**Product:** a low two-shelf rolling trolley for treatment equipment

**Who and why**
- Beauty salons and small surgeries need to move a heavy treatment device between rooms and park it beside a couch.
- The foot switch, hand pieces and supplies travel with it.

**Volume and cost**
- 400 a year, delivered assembled.
- Making cost: at most €110 each.
- Tooling and fixtures: at most €4,000 in all.

**What it carries**
- Above: a device of up to 30 kg, with a base of 450 x 450 mm and its centre of mass up to 250 mm above the base.
- Below: 15 kg of items, up to 360 mm wide, 450 mm deep and 180 mm tall, loaded from the front.
- No permanent bending at 1.5 times both loads together.

**Size and mass**
- Upper surface 400 to 520 mm above the floor.
- Passes a 750 mm door opening, whichever way its wheels point.
- At most 14 kg empty. One person can lift it by the upper shelf.

**Keeping things on board**
- The back and sides of both shelves stop anything 40 mm or more tall. The front stays open.
- These guards rise no more than 50 mm above the shelf.
- They take a 40 N outward push at mid-length, and a 100 N upward pull where they are fixed, without damage.

**Moving and parking**
- Turns on the spot on hard indoor floors.
- Is parked by foot from the loading side.
- Stands on a flat floor with all wheels within 1 mm of one plane.
- With only a centred device on top, does not tip on a 10° slope.
- Fully laden and stopped by a door sill, takes a 200 N push at the upper shelf without tipping or bending.

**Environment**
- Wiped daily with disinfectant. No open ends or raw edges for liquid to soak into.

The designer's answer:

**What the brief loads onto a small frame**

The vertical load is 300 N above and 150 N below, or 450 N and 225 N with the factor of 1.5. The door sill is harder on the frame. If two castors stop the trolley, each takes 100 N at the floor, and the leg above it becomes a lever about 440 mm long.

**1. Six nested hoops make the frame**

- Four posts with cross tubes between them would need shaped tube ends and a joint at every crossing. A moulded body would break the €4,000 tooling limit.
- I bend six upside-down U hoops instead. Two main hoops stand at front and rear, with their legs on the castors. Two side hoops tie them together, and two low hoops carry the lower shelf.
- Legs lie side by side, so plain cut ends suffice and the welds run along natural grooves. The price is three tubes at each corner.
- The four tall hoops meet the upper board at one level, 450 mm above the floor.

**2. The sill sets the tube**

- All hoops are S235 steel tube, 19.05 x 1.2 mm, with a section modulus of 283 mm³.
- Sill push: 100 N x 440 mm = 44 Nm, or 156 MPa at the top corner. A quarter of the upper load at mid-span adds 75 N x 474 mm / 4 = 8.9 Nm, or 31 MPa. The sum is 187 MPa against a yield of 235 MPa.
- The shelf screws' holes weaken the main hoops, leaving 185 mm³. A sideways sill push with the same load puts 44 Nm x 398/496 + 37.5 N x 98 mm = 39 Nm there, or 211 MPa. If the main hoops alone carry the load, it is 43 Nm, or 231 MPa.
- A 16 x 1.2 mm tube keeps only 113 mm³ at such holes. The same 39 Nm gives about 345 MPa, and it bends.
- Vertical load alone, with only two hoops carrying 450 N: 225 N x 496 mm / 4 = 28 Nm, or 99 MPa.
- Every bend has a 55 mm centre-line radius, 2.9 tube diameters, so one bending tool serves all six hoops.

**3. Two boards, one cut to pass between the legs**

- Folded steel trays would need bending and finished corners. Laminated MDF arrives with both faces finished and needs only routing, drilling and edging, which suits the cost aim.
- The upper shelf is 544 x 560 mm over its edging. It leaves 502 mm between the rail collars for the 450 mm device.
- The lower shelf is 460 mm wide, in a 477 mm gap between the legs. A full-width board would need four notches, each with inside corners to seal.
- Both are 18 mm thick. The shelf screws enter 13 mm and leave 5 mm of board over their tips.
- Corners have a 30 mm radius, which 1 mm ABS edging follows easily. Its butt joint is at the back, filled with white ABS cement, which bonds to the edging, as the 0.2 mm gap would let disinfectant into the MDF.

**4. Wire guards bolted through the board**

- A solid lip would hold liquid. A wire rail leaves 35.5 mm beneath it for a cloth, and its top is 40.5 mm above the shelf.
- The wire is 5 mm bright-drawn low-carbon steel. A 40 N push on the 509 mm side rail gives 5.1 Nm if its ends turn freely. Friction in the fixings, estimated at 1.8 Nm, lowers this to 3.3 Nm, or about 270 MPa. Such wire yields at about 350 MPa. Without the friction it would see 415 MPa and bend, and creep in the MDF can slacken the fixings.
- Glued blind pegs would trust the MDF core with the 100 N pull. I thread the legs M5 and clamp the board between a brass collar above and a sleeve nut below. The nut's 14 mm head spreads 100 N over 113 mm², or 0.9 MPa.
- Neighbouring rails stop 10.5 mm short of each other's line. This leaves 7.6 mm of board between the two holes at each rear corner.

**5. Bought castors, with the brakes at the open side**

- Four 60 mm twin-wheel castors, rated at 60 kg each, share about 57 kg. Their wheels turn separately, so they swivel on the spot.
- The two front ones have brake pedals. When the trolley is pushed back into place, the wheels trail and bring the pedals out towards the user.
- The M10 stems screw into ribbed plastic sockets with steel threads. A welded-in nut would need cleaning after coating; the socket goes in afterwards.
- Wheel tops are 8.5 mm below the sockets' rims, so nothing limits the swivel.

**Making 400 a year from stock**

- **Hoops:** cut and bent on a mandrel bender, then MIG stitch welded in a fixture. The frame is drilled after welding, so that the holes match the boards, then powder coated.
- **Boards:** routed from faced sheet and drilled from both faces. Edging is glued on and trimmed flush, and its butt joint is filled twice with ABS cement, which shrinks as it dries.
- **Rails:** straightened wire, threaded, bent twice and powder coated with the threads masked.
- **Collars:** turned and tapped from brass bar in one set-up, tumbled and nickel plated.
- **Bought:** castors, sockets, tube plugs, edging, ABS cement, printed warning labels, sleeve nuts and 4.8 x 32 mm screws.

**Building from the frame outwards**

1. Weld a low hoop inside each main hoop, then join the two pairs with the side hoops.
2. Drill and coat the frame.
3. Knock in four castor sockets and eight tube plugs.
4. Screw in the castors with thread locker, the braked pair at the front.
5. Edge both boards and fill the butt joints. Stick the warning label on the upper board. Run the collars on to the rails against a height gauge, set the rails in the boards and tighten the sleeve nuts to 1.5 Nm.
6. Screw on the upper shelf from below, while there is room for a screwdriver.
7. Slide the lower shelf in from the front and screw it down.

**Checked against the brief**

| Target | Verdict |
|---|---|
| €110 each, €4,000 tooling | Not costed. Stock materials, one bend radius and bought fittings serve it; parts, labour and fixtures have to be priced before release |
| 400 a year, assembled | Processes chosen for it; output to be tested |
| Device base 450 x 450 mm | Met: 502 x 539 mm between collars and to the front edge |
| Lower items 360 x 450 x 180 mm | Met: 418 x 539 mm, and 219 mm high under the screw heads |
| 1.5 times the shelf loads | Met by calculation: 99 MPa in the upper hoops, 46 MPa in the low ones |
| Upper surface 400 to 520 mm | Met: 468 mm |
| 750 mm door | Met: about 640 mm either way with wheels and pedals at their widest |
| 14 kg, lifted by upper shelf | Met: about 12 kg; four screws share under 80 N |
| Stops 40 mm items, guard under 50 mm | Met: wire spans 35.5 to 40.5 mm |
| Guard push 40 N | Not shown: about 270 MPa with the estimated friction, 415 MPa without. A 6 mm wire with fittings to match would see 240 MPa and need no friction; otherwise fixing friction to be tested, after creep too |
| Guard pull 100 N | Met by calculation at the fixing: 0.9 MPa, against the several MPa that tightening the nut already puts there |
| Turns on the spot | Met: four free swivels |
| Parked by foot | Pedals provided; holding force to be tested |
| Wheels within 1 mm | To be tested; depends on the welding fixture |
| 10° slope | Met: mass centre about 600 mm up, wheels at least 228 mm out, so it tips near 20° |
| 200 N push at a sill | Met by calculation: 94 Nm tips, 129 Nm rights; 211 to 231 MPa of 235 in the frame, at the screw holes, without counting the low hoops, which tie the legs and relieve them. Socket grip, castor stems, welds and the holes' edges to be tested |
| Wipe-down | Tube ends plugged and board edges covered, with ABS cement in the edging's 0.2 mm butt joint, which would otherwise be a raw edge; sealing there and at the rail holes, and resistance to disinfectant, the label's included, to be tested |

**Weak spots I accept, and tipping with the lower shelf empty, which stays open**

- A hard push, or a lift by the middle of a rail, bends the wire. The rails are not handles.
- With the lower shelf empty, the 200 N sill push has almost nothing in hand: 94 Nm against 95 Nm. If the device also stands off centre, the trolley can tip. The brief asks for this push only fully laden, so a yellow label on the upper shelf, 7 mm in front of a centred device, warns users to load the lower shelf first, centre the device and ease the trolley over sills. The buyer has yet to say whether a warning is enough; if not, the castors must stand wider, for which the door leaves about 110 mm.
- The brakes lock the wheels but not the swivels, so a parked trolley can still shift a little.
- The lower shelf must come off before its rail nuts can be undone with ease.

design.py (build123d, millimetres) builds the pieces and their assembly, and ends with product, the parts list, where each made piece names the folder of its shop programs. Its other words: bodies: what moves as one, the first standing still; joins: how the copies of a body hold; joints: a tree, each at 0 in the pose drawn; stops: copies that meet at the end of a range; rolls: how it runs on the floor; order: each copy with the way it comes from, and how far; show: about six seconds of the product at work; along: threaded on before the wire is fixed; carries: the load of its use; yearly: how many are made in a year; spec: the ratings, loads, sizes and flows of such a product.

FILE: design.py
"""Low two-shelf equipment trolley: a welded frame of six tube hoops, two railed shelves, four castors."""

from math import cos, radians, sin, tan

from build123d import *


# Frame
TUBE_D = 19.05
TUBE_WALL = 1.2
TUBE_BORE = TUBE_D - 2 * TUBE_WALL
BEND_R = 55  # on the centre line, all hoops
MAIN_SPAN = 496  # between the castor legs, across
FRAME_DEPTH = 512  # between the castor legs, front to back
SIDE_SPAN = FRAME_DEPTH - 2 * TUBE_D
LOW_SPAN = MAIN_SPAN - 2 * TUBE_D
FOOT_Z = 71  # all tube ends, above the floor

# Shelves: MDF faced with white laminate on both sides, sizes over the edge band
BOARD_T = 18
BAND_T = 1
BAND_ROUND = 0.8  # the edging is glued on over-wide and over-long, then trimmed flush and buffed round
BAND_JOINT = 0.2  # butt joint, cut on the board in the middle of the back edge and filled with ABS cement
CORNER_R = 30
SHELF_DEPTH = 560
TOP_WIDTH = 544
LOWER_WIDTH = 460
TOP_Z = 468  # upper faces
LOWER_Z = 208
LABEL_W, LABEL_L, LABEL_T, LABEL_R = 160, 36, 0.2, 3
LABEL_Y = -250  # on the upper shelf, in front of a centred device
TALL_RISE = TOP_Z - BOARD_T - TUBE_D / 2 - FOOT_Z  # tube end to the centre of the level run
LOW_RISE = LOWER_Z - BOARD_T - TUBE_D / 2 - FOOT_Z

# Shelf screws, two in each main hoop and low hoop; the lower heads stand as proud as the upper ones
SCREW_D = 4.8
SCREW_HEAD_D = 9.1
SCREW_HEAD_H = 4
SCREW_POINT = 0.8 * SCREW_D
SCREW_L = 32
TOP_SCREW_PITCH = 300
LOWER_SCREW_PITCH = 270
SCREW_HOLE_D = 5.3  # through both walls; the tube stays round under the 1 Nm that the screw is given
PILOT_D = 3.5
PILOT_DEPTH = 14.5

# Rails: each leg is threaded, and clamps the board between a tapped collar above and a sleeve nut below
WIRE_D = 5
WIRE_PITCH = 0.8  # ISO metric M5
RAIL_BEND_R = 6  # on the centre line
RAIL_HEIGHT = 38  # shelf to the wire's centre
RAIL_INSET = 15  # from the shelf's edge
RAIL_STAGGER = 10.5  # each rail stops short of its neighbour's line
RAIL_DEPTH = 14  # of the legs in the board
RAIL_THREAD_L = RAIL_DEPTH + 1  # runs out in the collar's mouth
RAIL_HOLE_D = 7.2  # through the board
RAIL_RISE = RAIL_HEIGHT + RAIL_DEPTH
SIDE_RAIL_SPAN = SHELF_DEPTH - 2 * (RAIL_INSET + RAIL_STAGGER)
BACK_RAIL_Y = SHELF_DEPTH / 2 - RAIL_INSET
COLLAR_D = 12
COLLAR_H = 2
COLLAR_EDGE, COLLAR_TOP_D, COLLAR_DOME_R = 0.5, 6.5, 5
COLLAR_SHANK_D, COLLAR_SHANK_L = 7.1, 7
COLLAR_MOUTH_D, COLLAR_MOUTH_L = 5.4, 1.5  # takes the coated wire and hides the end of the coat
NUT_D, NUT_L, NUT_THREAD_L = 7, 10, 7.3  # M5 x 10 sleeve nut, tightened to 1.5 Nm
NUT_HEAD_D, NUT_HEAD_H = 14, 1.8
NUT_KEY, NUT_KEY_L = 4, 3.5
CHAMFER = 0.5

# Tube ends: bought plastic plugs, and castor sockets of the same kind with a steel thread moulded in
RIM_D, RIM_H = 18.5, 2.5
PLUG_CORE_D, PLUG_DEPTH = 14, 11
SOCKET_CORE_D, SOCKET_DEPTH = 15.5, 30
RIB, RIB_PITCH = 1.2, 2.75
RIB_D = TUBE_BORE + 0.08  # the ribs are about 1 larger when free, and are drawn folded back in the bore

# Castors, bought: a stem, a body that swivels on it, two wheels, and at the front a pedal that locks them
STEM_D, STEM_PITCH = 10, 1.5  # ISO metric M10
STEM_L = 15
HEX_AF = 14  # for a thin spanner with 2 mm jaws
HEX_H = 3
PIN_D = 8
PIN_L = 26
WHEEL_D = 60
TREAD_W = 12
WHEEL_DOME = 2
WHEEL_RING_D = 46
AXLE_D = 6
AXLE_L = 32
TRAIL = 20
BODY_W = 13
BODY_CLEAR = 19  # above the floor
BOSS_D = 18
PLAY = 0.3
PEDAL_W, PEDAL_L, PEDAL_T = 26, 14, 3
PEDAL_TILT = 15
GRIP_RIBS, GRIP_PITCH, GRIP_R = 5, 2.2, 0.5
PEDAL_X, PEDAL_Z = TRAIL + 41, 37
ARM_W, ARM_T, ARM_R = 7.5, 7, 9
PIVOT_X, PIVOT_Z = TRAIL + 9, 25
ARM_DROOP = 22
PIVOT_D = 4
PEDAL_SWING = 15
SEAT_Z = FOOT_Z - RIM_H
AXLE_Z = WHEEL_D / 2
# Front left, front right (both braked), rear left, rear right: leg, and the way its wheels trail
LEGS = [(i * MAIN_SPAN / 2, j * FRAME_DEPTH / 2) for j in (-1, 1) for i in (-1, 1)]
HEADINGS = [160, 229, 68, 68]

UP = (Align.CENTER, Align.CENTER, Align.MIN)
DOWN = (Align.CENTER, Align.CENTER, Align.MAX)


def back_rail_span(width):
    return width - 2 * (RAIL_INSET + RAIL_STAGGER)


def collar_points(width):
    sides = [(i * (width / 2 - RAIL_INSET), j * SIDE_RAIL_SPAN / 2) for i, j in ((-1, 1), (-1, -1), (1, -1), (1, 1))]
    return sides + [(i * back_rail_span(width) / 2, BACK_RAIL_Y) for i in (1, -1)]


def screw_points(pitch):
    return [(i * pitch / 2, j * FRAME_DEPTH / 2) for i, j in ((-1, -1), (1, -1), (1, 1), (-1, 1))]


def arch(span, rise, radius, d, bore=0):
    """An upside-down U of tube or wire in the XZ plane, its ends on z = 0."""
    with BuildPart() as bent:
        with BuildLine(Plane.XZ) as path:
            FilletPolyline((-span / 2, 0), (-span / 2, rise), (span / 2, rise), (span / 2, 0), radius=radius)
        with BuildSketch():
            with Locations((-span / 2, 0)):
                Circle(d / 2)
                if bore:
                    Circle(bore / 2, mode=Mode.SUBTRACT)
        sweep(path=path.wire())
    return bent.part


def drilled_hoop(span, rise, screw_pitch):
    with BuildPart() as hoop:
        add(arch(span, rise, BEND_R, TUBE_D, TUBE_BORE))
        with Locations((0, 0, rise)), GridLocations(screw_pitch, 0, 2, 1):
            Hole(SCREW_HOLE_D / 2, depth=TUBE_D)
    return hoop.part


def make_main_hoop():
    return drilled_hoop(MAIN_SPAN, TALL_RISE, TOP_SCREW_PITCH)


def make_low_hoop():
    return drilled_hoop(LOW_SPAN, LOW_RISE, LOWER_SCREW_PITCH)


def make_side_hoop():
    return arch(SIDE_SPAN, TALL_RISE, BEND_R, TUBE_D, TUBE_BORE)


def shelf(width, screw_pitch):
    with BuildPart() as board:
        with BuildSketch():
            RectangleRounded(width - 2 * BAND_T, SHELF_DEPTH - 2 * BAND_T, CORNER_R - BAND_T)
        extrude(amount=-BOARD_T)
        with Locations(*collar_points(width)):
            Hole(RAIL_HOLE_D / 2)
        with Locations(*[(x, y, -BOARD_T) for x, y in screw_points(screw_pitch)]):
            Hole(PILOT_D / 2, depth=PILOT_DEPTH)
    return board.part


def make_top_shelf():
    return shelf(TOP_WIDTH, TOP_SCREW_PITCH)


def make_lower_shelf():
    return shelf(LOWER_WIDTH, LOWER_SCREW_PITCH)


def edge_band(width):
    with BuildPart() as band:
        with BuildSketch():
            RectangleRounded(width, SHELF_DEPTH, CORNER_R)
        extrude(amount=-BOARD_T)
        fillet(band.edges().filter_by(Plane.XY), BAND_ROUND)
        with BuildSketch():
            RectangleRounded(width - 2 * BAND_T, SHELF_DEPTH - 2 * BAND_T, CORNER_R - BAND_T)
            with Locations((0, SHELF_DEPTH / 2)):
                Rectangle(BAND_JOINT, 4 * BAND_T)
        extrude(amount=-BOARD_T, mode=Mode.SUBTRACT)
    return band.part


def make_top_band():
    return edge_band(TOP_WIDTH)


def make_lower_band():
    return edge_band(LOWER_WIDTH)


def make_joint_seal():
    """Fills the band's butt joint, flush with its rounded edges."""
    with BuildPart() as seal:
        with Locations((0, SHELF_DEPTH / 2, 0)):
            Box(BAND_JOINT, BAND_T, BOARD_T, align=(Align.CENTER, Align.MAX, Align.MAX))
        fillet(seal.edges().filter_by(Axis.X).group_by(Axis.Y)[-1], BAND_ROUND)
    return seal.part


def make_warning_label():
    """The print is undrawn."""
    with BuildPart() as label:
        with BuildSketch():
            RectangleRounded(LABEL_W, LABEL_L, LABEL_R)
        extrude(amount=LABEL_T)
    return label.part


def rail(span):
    with BuildPart() as wire:
        add(arch(span, RAIL_RISE, RAIL_BEND_R, WIRE_D))
        chamfer(wire.edges().group_by(Axis.Z)[0], CHAMFER)
    return wire.part


def make_side_rail():
    return rail(SIDE_RAIL_SPAN)


def make_top_back_rail():
    return rail(back_rail_span(TOP_WIDTH))


def make_lower_back_rail():
    return rail(back_rail_span(LOWER_WIDTH))


def make_collar():
    with BuildPart() as collar:
        with BuildSketch(Plane.XZ):  # domed flange
            with BuildLine():
                Polyline((COLLAR_TOP_D / 2, COLLAR_H), (0, COLLAR_H), (0, 0), (COLLAR_D / 2, 0), (COLLAR_D / 2, COLLAR_EDGE))
                RadiusArc((COLLAR_TOP_D / 2, COLLAR_H), (COLLAR_D / 2, COLLAR_EDGE), COLLAR_DOME_R)
            make_face()
        revolve(axis=Axis.Z)
        Cylinder(COLLAR_SHANK_D / 2, COLLAR_SHANK_L, align=DOWN)
        chamfer(collar.edges().sort_by(Axis.Z)[0], CHAMFER)
        with Locations((0, 0, COLLAR_H)):  # tapped M5 for the rail
            CounterBoreHole(WIRE_D / 2, COLLAR_MOUTH_D / 2, COLLAR_MOUTH_L)
    return collar.part


def make_sleeve_nut():
    with BuildPart() as nut:
        Cylinder(NUT_HEAD_D / 2, NUT_HEAD_H, align=UP)
        fillet(nut.edges().sort_by(Axis.Z)[-1], 0.6 * NUT_HEAD_H)
        Cylinder(NUT_D / 2, NUT_L, align=DOWN)
        chamfer(nut.edges().sort_by(Axis.Z)[0], 0.3)
        with Locations((0, 0, -NUT_L)):
            Hole(WIRE_D / 2, depth=NUT_THREAD_L)
        with BuildSketch(Plane.XY.offset(NUT_HEAD_H)):
            RegularPolygon(NUT_KEY / 2, 6, major_radius=False)
        extrude(amount=-NUT_KEY_L, mode=Mode.SUBTRACT)
    return nut.part


def ribbed_insert(core_d, depth):
    """The tube's end lies on z = 0."""
    with BuildPart() as insert:
        Cylinder(RIM_D / 2, RIM_H, align=DOWN)
        fillet(insert.edges().sort_by(Axis.Z)[0], RIM_H / 2)
        Cylinder(core_d / 2, depth, align=UP)
        with Locations(*[(0, 0, k * RIB_PITCH) for k in range(1, round(depth / RIB_PITCH))]):
            Cylinder(RIB_D / 2, RIB, align=UP)
    return insert.part


def make_castor_socket():
    with BuildPart() as socket:
        add(ribbed_insert(SOCKET_CORE_D, SOCKET_DEPTH))
        Hole(STEM_D / 2)  # M10 for the castor's stem
    return socket.part


def make_tube_plug():
    with BuildPart() as plug:
        add(ribbed_insert(PLUG_CORE_D, PLUG_DEPTH))
        Cylinder(PLUG_CORE_D / 2 - RIB, PLUG_DEPTH, align=UP, mode=Mode.SUBTRACT)
    return plug.part


def make_shelf_screw():
    with BuildPart() as pan:
        Cylinder(SCREW_HEAD_D / 2, SCREW_HEAD_H, align=UP)
        fillet(pan.edges().sort_by(Axis.Z)[-1], SCREW_HEAD_H / 2)
        Cylinder(SCREW_D / 2, SCREW_L - SCREW_POINT, align=DOWN)
        with Locations((0, 0, -SCREW_L)):
            Cone(SCREW_D / 10, SCREW_D / 2, SCREW_POINT, align=UP)
        with Locations(*[Location((0, 0, SCREW_HEAD_H), (0, 0, turn)) for turn in (0, 90)]):  # cross recess
            Box(SCREW_D, SCREW_D / 5, SCREW_HEAD_H, mode=Mode.SUBTRACT)
    return pan.part


# The castor's stem, body and pedal: z = 0 is the floor, z the swivel axis, and the wheels trail toward +x.
def make_castor_stem():
    with BuildPart() as stem:
        with BuildSketch(Plane.XY.offset(SEAT_Z)):
            RegularPolygon(HEX_AF / 2, 6, major_radius=False)
        extrude(amount=-HEX_H)
        with Locations((0, 0, SEAT_Z)):
            Cylinder(STEM_D / 2, STEM_L, align=UP)
            Cylinder(PIN_D / 2, HEX_H + PIN_L, align=DOWN)
    return stem.part


def make_castor_body():
    top = SEAT_Z - HEX_H - PLAY
    with BuildPart() as body:
        with Locations((0, 0, top)):
            Cylinder(BOSS_D / 2, top - AXLE_Z, align=DOWN)
        fillet(body.edges().sort_by(Axis.Z)[-1], 1)
        with BuildSketch(Plane.XZ):  # room for the wheels
            with Locations((TRAIL, AXLE_Z)):
                Circle(WHEEL_D / 2 + PLAY)
        extrude(amount=BOSS_D, both=True, mode=Mode.SUBTRACT)
        with BuildSketch(Plane.XZ):  # hood between the wheels
            with Locations((TRAIL, AXLE_Z)):
                Circle(WHEEL_D / 2 + 2 * PLAY)
            Rectangle(3 * WHEEL_D, 2 * BODY_CLEAR, mode=Mode.SUBTRACT)
        extrude(amount=BODY_W / 2, both=True)
        with Locations(Location((TRAIL, 0, AXLE_Z), (90, 0, 0))):
            Cylinder(AXLE_D / 2, AXLE_L)
        with Locations((0, 0, SEAT_Z)):
            Cylinder(PIN_D / 2 + 0.1, HEX_H + PIN_L, align=DOWN, mode=Mode.SUBTRACT)
    return body.part


def make_brake_castor_body():
    with BuildPart() as body:
        add(make_castor_body())
        with BuildSketch(Plane.XZ):  # slot in which the pedal's arm rocks between two stops
            with Locations((PIVOT_X, PIVOT_Z)):
                Circle(ARM_T / 2 + PLAY)
                for swing in (0, PEDAL_SWING):
                    Rectangle(WHEEL_D, ARM_T, rotation=-ARM_DROOP - swing, align=(Align.MIN, Align.CENTER))
        extrude(amount=ARM_W / 2 + PLAY, both=True, mode=Mode.SUBTRACT)
        with Locations(Location((PIVOT_X, 0, PIVOT_Z), (90, 0, 0))):
            Hole(PIVOT_D / 2 + 0.1)
    return body.part


def make_brake_pedal():
    knee = PIVOT_Z - (PEDAL_X - PIVOT_X) * tan(radians(ARM_DROOP))
    tread = Plane(origin=(PEDAL_X, 0, PEDAL_Z)).rotated((0, -PEDAL_TILT, 0))
    with BuildPart() as pedal:
        with BuildSketch(Plane.XZ):  # hooked arm
            with BuildLine():
                FilletPolyline((PIVOT_X, PIVOT_Z), (PEDAL_X, knee), (PEDAL_X, PEDAL_Z - PEDAL_T / 2), radius=ARM_R)
            trace(line_width=ARM_T)
            with Locations((PIVOT_X, PIVOT_Z)):
                Circle(ARM_T / 2)
        extrude(amount=ARM_W / 2, both=True)
        with BuildSketch(tread):
            RectangleRounded(PEDAL_L, PEDAL_W, 2)
        extrude(amount=-PEDAL_T)
        with Locations(tread), GridLocations(GRIP_PITCH, 0, GRIP_RIBS, 1):
            Cylinder(GRIP_R, PEDAL_W - GRIP_PITCH, rotation=(90, 0, 0))
        with Locations(Location((PIVOT_X, 0, PIVOT_Z), (90, 0, 0))):
            Cylinder(PIVOT_D / 2, BODY_W)
    return pedal.part


def make_castor_wheel():
    """Axis z, the inner face on z = 0."""
    with BuildPart() as wheel:
        with BuildSketch(Plane.XZ) as half:
            with BuildLine():
                Polyline((WHEEL_D / 2, TREAD_W), (WHEEL_D / 2, 0), (0, 0), (0, TREAD_W + WHEEL_DOME))
                dome = TangentArc((0, TREAD_W + WHEEL_DOME), (WHEEL_D / 2, TREAD_W), tangent=(1, 0))
            make_face()
            fillet(half.vertices().group_by(Axis.X)[-1], 1)
            with Locations(dome @ (WHEEL_RING_D / WHEEL_D)):  # groove between rim and cap
                Circle(0.5, mode=Mode.SUBTRACT)
        revolve(axis=Axis.Z)
        Hole(AXLE_D / 2 + 0.1, depth=(AXLE_L - BODY_W) / 2)
    return wheel.part


SHELVES = [(TOP_WIDTH, TOP_Z), (LOWER_WIDTH, LOWER_Z)]
CASTORS = [Location((x, y, 0), (0, 0, heading)) for (x, y), heading in zip(LEGS, HEADINGS)]
WHEELS = [Location((TRAIL, s * (BODY_W / 2 + PLAY), AXLE_Z), (-s * 90, 0, 0)) for s in (-1, 1)]
FREE_ENDS = [(i * x / 2, j * y / 2) for x, y in ((MAIN_SPAN, SIDE_SPAN), (LOW_SPAN, FRAME_DEPTH)) for j in (-1, 1) for i in (-1, 1)]
SCREWS = [(x, y, z - BOARD_T - TUBE_D) for pitch, z in ((TOP_SCREW_PITCH, TOP_Z), (LOWER_SCREW_PITCH, LOWER_Z)) for x, y in screw_points(pitch)]

if __name__ == "__main__":
    main_hoop, side_hoop, low_hoop = make_main_hoop(), make_side_hoop(), make_low_hoop()
    side_rail, collar, socket, plug = make_side_rail(), make_collar(), make_castor_socket(), make_tube_plug()
    stem, wheel, pedal = make_castor_stem(), make_castor_wheel(), make_brake_pedal()
    body, brake_body = make_castor_body(), make_brake_castor_body()
    screw, nut, seal = make_shelf_screw(), make_sleeve_nut(), make_joint_seal()
    assembly = Compound(children=[
        *[Location((0, j * FRAME_DEPTH / 2, FOOT_Z)) * main_hoop for j in (-1, 1)],  # Main hoop
        *[Location((0, j * FRAME_DEPTH / 2, FOOT_Z)) * low_hoop for j in (-1, 1)],  # Low hoop
        *[Location((i * MAIN_SPAN / 2, 0, FOOT_Z), (0, 0, 90)) * side_hoop for i in (-1, 1)],  # Side hoop
        Location((0, 0, TOP_Z)) * make_top_shelf(),  # Top shelf-1
        Location((0, 0, TOP_Z)) * make_top_band(),  # Top band-1
        Location((0, 0, LOWER_Z)) * make_lower_shelf(),  # Lower shelf-1
        Location((0, 0, LOWER_Z)) * make_lower_band(),  # Lower band-1
        *[Location((0, 0, z)) * seal for _, z in SHELVES],  # Joint seal
        Location((0, LABEL_Y, TOP_Z)) * make_warning_label(),  # Warning label-1
        *[Location(at, (180, 0, 0)) * screw for at in SCREWS],  # Shelf screw
        *[Location((x, y, z)) * collar for width, z in SHELVES for x, y in collar_points(width)],  # Collar
        *[Location((x, y, z - BOARD_T), (180, 0, 0)) * nut for width, z in SHELVES for x, y in collar_points(width)],  # Sleeve nut
        *[Location((i * (width / 2 - RAIL_INSET), 0, z - RAIL_DEPTH), (0, 0, 90)) * side_rail for width, z in SHELVES for i in (-1, 1)],  # Side rail
        Location((0, BACK_RAIL_Y, TOP_Z - RAIL_DEPTH)) * make_top_back_rail(),  # Top back rail-1
        Location((0, BACK_RAIL_Y, LOWER_Z - RAIL_DEPTH)) * make_lower_back_rail(),  # Lower back rail-1
        *[Location((x, y, FOOT_Z)) * plug for x, y in FREE_ENDS],  # Tube plug
        *[Location((x, y, FOOT_Z)) * socket for x, y in LEGS],  # Castor socket
        *[place * stem for place in CASTORS[:2]],  # Brake castor stem
        *[place * brake_body for place in CASTORS[:2]],  # Brake castor body
        *[place * side * wheel for place in CASTORS[:2] for side in WHEELS],  # Brake castor wheel
        *[place * pedal for place in CASTORS[:2]],  # Brake pedal
        *[place * stem for place in CASTORS[2:]],  # Castor stem
        *[place * body for place in CASTORS[2:]],  # Castor body
        *[place * side * wheel for place in CASTORS[2:] for side in WHEELS],  # Castor wheel
    ])

FRAME = {"material": "mild steel S235", "finish": "#e6eef2 paint"}  # powder coat
RAIL = {**FRAME, "material": "cold-heading steel C10C"}  # bright-drawn low-carbon wire
M5 = {"d": WIRE_D, "pitch": WIRE_PITCH}
M10 = {"d": STEM_D, "pitch": STEM_PITCH}
BOARD = {"material": "MDF", "finish": "#f0f0f2 plastic"}  # the sheet is bought with its laminate on
BAND = {"bought": "ABS edging 22 x 1 off the roll, white, primed, trimmed flush", "material": "ABS", "finish": "#f0f0f2 plastic", "grams": 40}
PLAIN = "slim twin-wheel castor 60 x 42, 68.5 high, M10 x 15, 60 kg"
BRAKED = f"{PLAIN}, rocking wheel brake"
NYLON = {"material": "PA6", "finish": "black plastic"}
STEM = {"material": "zinc steel", "finish": "zinc steel", "grams": 25,
        "threads": [{"male": True, **M10, "from": [0, 0, SEAT_Z], "to": [0, 0, SEAT_Z + STEM_L]}]}


def copies(name, first, last):
    return [f"{name}-{n}" for n in range(first, last + 1)]


def rail_threads(span):
    return [{"male": True, **M5, "from": [x, 0, 0], "to": [x, 0, RAIL_THREAD_L]} for x in (-span / 2, span / 2)]


def shelf_steps(level, k, way):
    """The top (k = 0) or lower (k = 1) board is edged and railed on the bench, then screwed to the frame."""
    steps = [{"put": [f"{level} shelf-1"]}, {"put": [f"{level} band-1"], "from": [0, 0, 1], "travel": 30},
             {"put": [f"Joint seal-{k + 1}"], "from": [0, 1, 0], "travel": 30}]
    if k == 0:
        steps.append({"put": ["Warning label-1"], "from": [0, 0, 1], "travel": 30})
    for n, name in enumerate([f"Side rail-{2 * k + 1}", f"Side rail-{2 * k + 2}", f"{level} back rail-1"], 3 * k):
        collars = {"put": copies("Collar", 2 * n + 1, 2 * n + 2), "from": [0, 0, -1], "travel": 30}  # run on to a height gauge
        steps += [{"group": f"rail {n + 1}", "steps": [{"put": [name]}, collars]}, {"put": [f"@rail {n + 1}"], "from": [0, 0, 1], "travel": 30}]
    steps.append({"put": copies("Sleeve nut", 6 * k + 1, 6 * k + 6), "from": [0, 0, -1], "travel": 30})
    return [{"group": f"{level} board", "steps": steps},
            {"put": [f"@{level} board"], "from": way, "travel": 600},
            {"put": copies("Shelf screw", 4 * k + 1, 4 * k + 4), "from": [0, 0, -1], "travel": 50}]


# Each castor swivels, each wheel rolls by itself, and the front pedals rock between two stops.
PUSH = -30  # the way that the trolley is pushed, from +x
CORNERS = ["front left", "front right", "rear left", "rear right"]
bodies, joints, stops, wheels, castor_steps = {"frame": []}, [], [], [], []

for k, (corner, place, heading) in enumerate(zip(CORNERS, CASTORS, HEADINGS)):
    kind, n = "Brake castor" if k < 2 else "Castor", k % 2 + 1
    castor, hood, pair = f"{corner} castor", f"{kind} body-{n}", copies(f"{kind} wheel", 2 * n - 1, 2 * n)
    axle = [-sin(radians(heading)), cos(radians(heading)), 0]
    unit = [f"{kind} stem-{n}", hood, *pair]
    bodies[castor] = [hood]
    joints.append({"name": f"{corner} swivel", "type": "hinge", "on": "frame", "moves": castor, "at": place.position, "axis": [0, 0, 1]})
    for side, copy in zip("AB", pair):
        name = f"{corner} wheel {side}"
        bodies[name] = [copy]
        wheels.append([name, copy])
        joints.append({"name": name, "type": "hinge", "on": castor, "moves": name, "at": (place * Pos(TRAIL, 0, AXLE_Z)).position, "axis": axle})
    if k < 2:  # the pedal's detent and the stubs that lock both wheels are inside the bought unit and undrawn
        name, lever = f"{corner} brake", f"Brake pedal-{n}"
        bodies[name] = [lever]
        unit.append(lever)
        joints.append({"name": name, "type": "hinge", "on": castor, "moves": name, "at": (place * Pos(PIVOT_X, 0, PIVOT_Z)).position, "axis": axle,
                       "range": [0, PEDAL_SWING], "holds_by": [lever, hood]})
        stops += [{"joint": name, "at": end, "between": [lever, hood]} for end in (0, PEDAL_SWING)]
    castor_steps.append({"put": unit, "from": [0, 0, -1], "travel": 30})

product = {
    "name": "Two-shelf equipment trolley",
    "yearly": 400,

    "pieces": {
        "Main hoop": {"folder": "main_hoop", **FRAME},
        "Low hoop": {"folder": "low_hoop", **FRAME},
        "Side hoop": {"folder": "side_hoop", **FRAME},
        "Top shelf": {"folder": "top_shelf", **BOARD},
        "Lower shelf": {"folder": "lower_shelf", **BOARD},
        "Side rail": {"folder": "side_rail", **RAIL, "threads": rail_threads(SIDE_RAIL_SPAN)},
        "Top back rail": {"folder": "top_back_rail", **RAIL, "threads": rail_threads(back_rail_span(TOP_WIDTH))},
        "Lower back rail": {"folder": "lower_back_rail", **RAIL, "threads": rail_threads(back_rail_span(LOWER_WIDTH))},
        "Collar": {"folder": "collar", "material": "brass C360", "finish": "nickel",
                   "threads": [{"male": False, **M5, "from": [0, 0, -COLLAR_SHANK_L], "to": [0, 0, COLLAR_H - COLLAR_MOUTH_L]}]},
        "Top band": BAND,
        "Lower band": BAND,
        "Joint seal": {"bought": "ABS solvent cement, white, gap-filling", "material": "ABS", "finish": "#f0f0f2 plastic", "grams": 0.004},
        "Warning label": {"bought": f"self-adhesive label {LABEL_W} x {LABEL_L}, black on yellow under clear film: "
                                    "WARNING - CAN TIP. Load lower shelf first. Centre the device. Ease over door sills.",
                          "material": "polyethylene", "finish": "#f2c200 plastic", "grams": 1.1},
        "Sleeve nut": {"bought": "sleeve nut M5 x 10, flat head 14, hexagon socket 4, steel", "material": "mild steel S235", "finish": "zinc steel", "grams": 3.9,
                       "threads": [{"male": False, **M5, "from": [0, 0, -NUT_L], "to": [0, 0, NUT_THREAD_L - NUT_L]}]},
        "Castor socket": {"bought": "ribbed threaded tube insert for 3/4 inch round tube, wall 1-1.5, steel thread M10", **NYLON, "grams": 10,
                          "threads": [{"male": False, **M10, "from": [0, 0, -RIM_H], "to": [0, 0, STEM_L]}]},
        "Shelf screw": {"bought": f"TAPPING {SCREW_D}x{SCREW_L}", "finish": "zinc steel"},
        "Tube plug": {"bought": "ribbed tube end plug for 3/4 inch round tube, wall 1-2", "material": "polyethylene", "finish": "black plastic", "grams": 1.5},
        "Brake castor stem": {"bought": BRAKED, **STEM},
        "Brake castor body": {"bought": BRAKED, **NYLON, "grams": 40},
        "Brake castor wheel": {"bought": BRAKED, **NYLON, "grams": 25},
        "Brake pedal": {"bought": BRAKED, **NYLON, "grams": 4},
        "Castor stem": {"bought": PLAIN, **STEM},
        "Castor body": {"bought": PLAIN, **NYLON, "grams": 40},
        "Castor wheel": {"bought": PLAIN, **NYLON, "grams": 25},
    },
    "bodies": bodies,
    "joins": [
        # MIG welds in the grooves that face inward, clear of sockets and plugs: one of 30 on each low leg, two of 20 on each tall one
        *[[f"Main hoop-{n}", f"Low hoop-{n}", "weld"] for n in (1, 2)],
        *[[f"Main hoop-{n}", side, "weld"] for n in (1, 2) for side in copies("Side hoop", 1, 2)],
        *[[f"Castor socket-{k + 1}", f"Main hoop-{k // 2 + 1}", "press"] for k in range(4)],
        *[[f"Tube plug-{k + 1}", f"Side hoop-{k % 2 + 1}", "press"] for k in range(4)],
        *[[f"Tube plug-{k + 5}", f"Low hoop-{k // 2 + 1}", "press"] for k in range(4)],
        # The stems are screwed home, with thread locker so that swivelling can't work them loose
        *[[stem, f"Castor socket-{k + 1}", "glue"] for k, stem in enumerate(copies("Brake castor stem", 1, 2) + copies("Castor stem", 1, 2))],
        # Hot-melt glue under the bands
        *[[f"{level} band-1", f"{level} shelf-1", "glue"] for level in ("Top", "Lower")],
        # The cement and the label stick by themselves
        *[[f"Joint seal-{n}", f"{level} band-1", "glue"] for n, level in enumerate(("Top", "Lower"), 1)],
        ["Warning label-1", "Top shelf-1", "glue"],
    ],
    "joints": joints,
    "stops": stops,
    "rolls": {"along": [cos(radians(PUSH)), sin(radians(PUSH)), 0], "wheels": wheels},
    "order": [
        {"put": ["Main hoop-1"]},
        {"put": ["Low hoop-1"], "from": [0, 1, 0], "travel": 40},
        {"group": "rear frame", "steps": [{"put": ["Main hoop-2"]}, {"put": ["Low hoop-2"], "from": [0, -1, 0], "travel": 40}]},
        {"put": copies("Side hoop", 1, 2), "from": [0, 1, 0], "travel": 40},
        {"put": ["@rear frame"], "from": [0, 1, 0], "travel": 40},
        # The welded frame is drilled and powder coated before anything else goes on
        {"put": copies("Castor socket", 1, 4), "from": [0, 0, -1], "travel": 30},
        {"put": copies("Tube plug", 1, 8), "from": [0, 0, -1], "travel": 30},
        *castor_steps,
        # The top shelf goes on first, while a screwdriver has room under it
        *shelf_steps("Top", 0, [0, 0, 1]),
        *shelf_steps("Lower", 1, [0, -1, 0]),
    ],
    "show": [
        {"move": {f"{corner} swivel": PUSH + 180 - heading for corner, heading in zip(CORNERS, HEADINGS)}, "seconds": 1.5},
        {"move": {"roll": 300}, "seconds": 2.5},
        {"move": {"front left brake": PEDAL_SWING}, "seconds": 1},
        {"move": {"front right brake": PEDAL_SWING}, "seconds": 1},
    ],
    "carries": [{"on": ["Top shelf-1"], "newtons": 300}, {"on": ["Lower shelf-1"], "newtons": 150}],
    "spec": {"size": [None, None, TOP_Z + RAIL_HEIGHT + WIRE_D / 2], "grams": 12000, "loads": [
        # What slides on the shelf meets the middle of a rail; a hand pulls up at a rail's fixing, and pushes the loaded trolley against a sill
        {"on": "Side rail-1", "newtons": 40, "way": [-1, 0, 0], "at": [RAIL_INSET - TOP_WIDTH / 2, 0, TOP_Z + RAIL_HEIGHT]},
        {"on": "Collar-3", "newtons": 100, "way": [0, 0, 1]},
        {"on": "Top shelf-1", "newtons": 200, "way": [0, 1, 0], "at": [0, BAND_T - SHELF_DEPTH / 2, TOP_Z - BOARD_T / 2]}]},
}
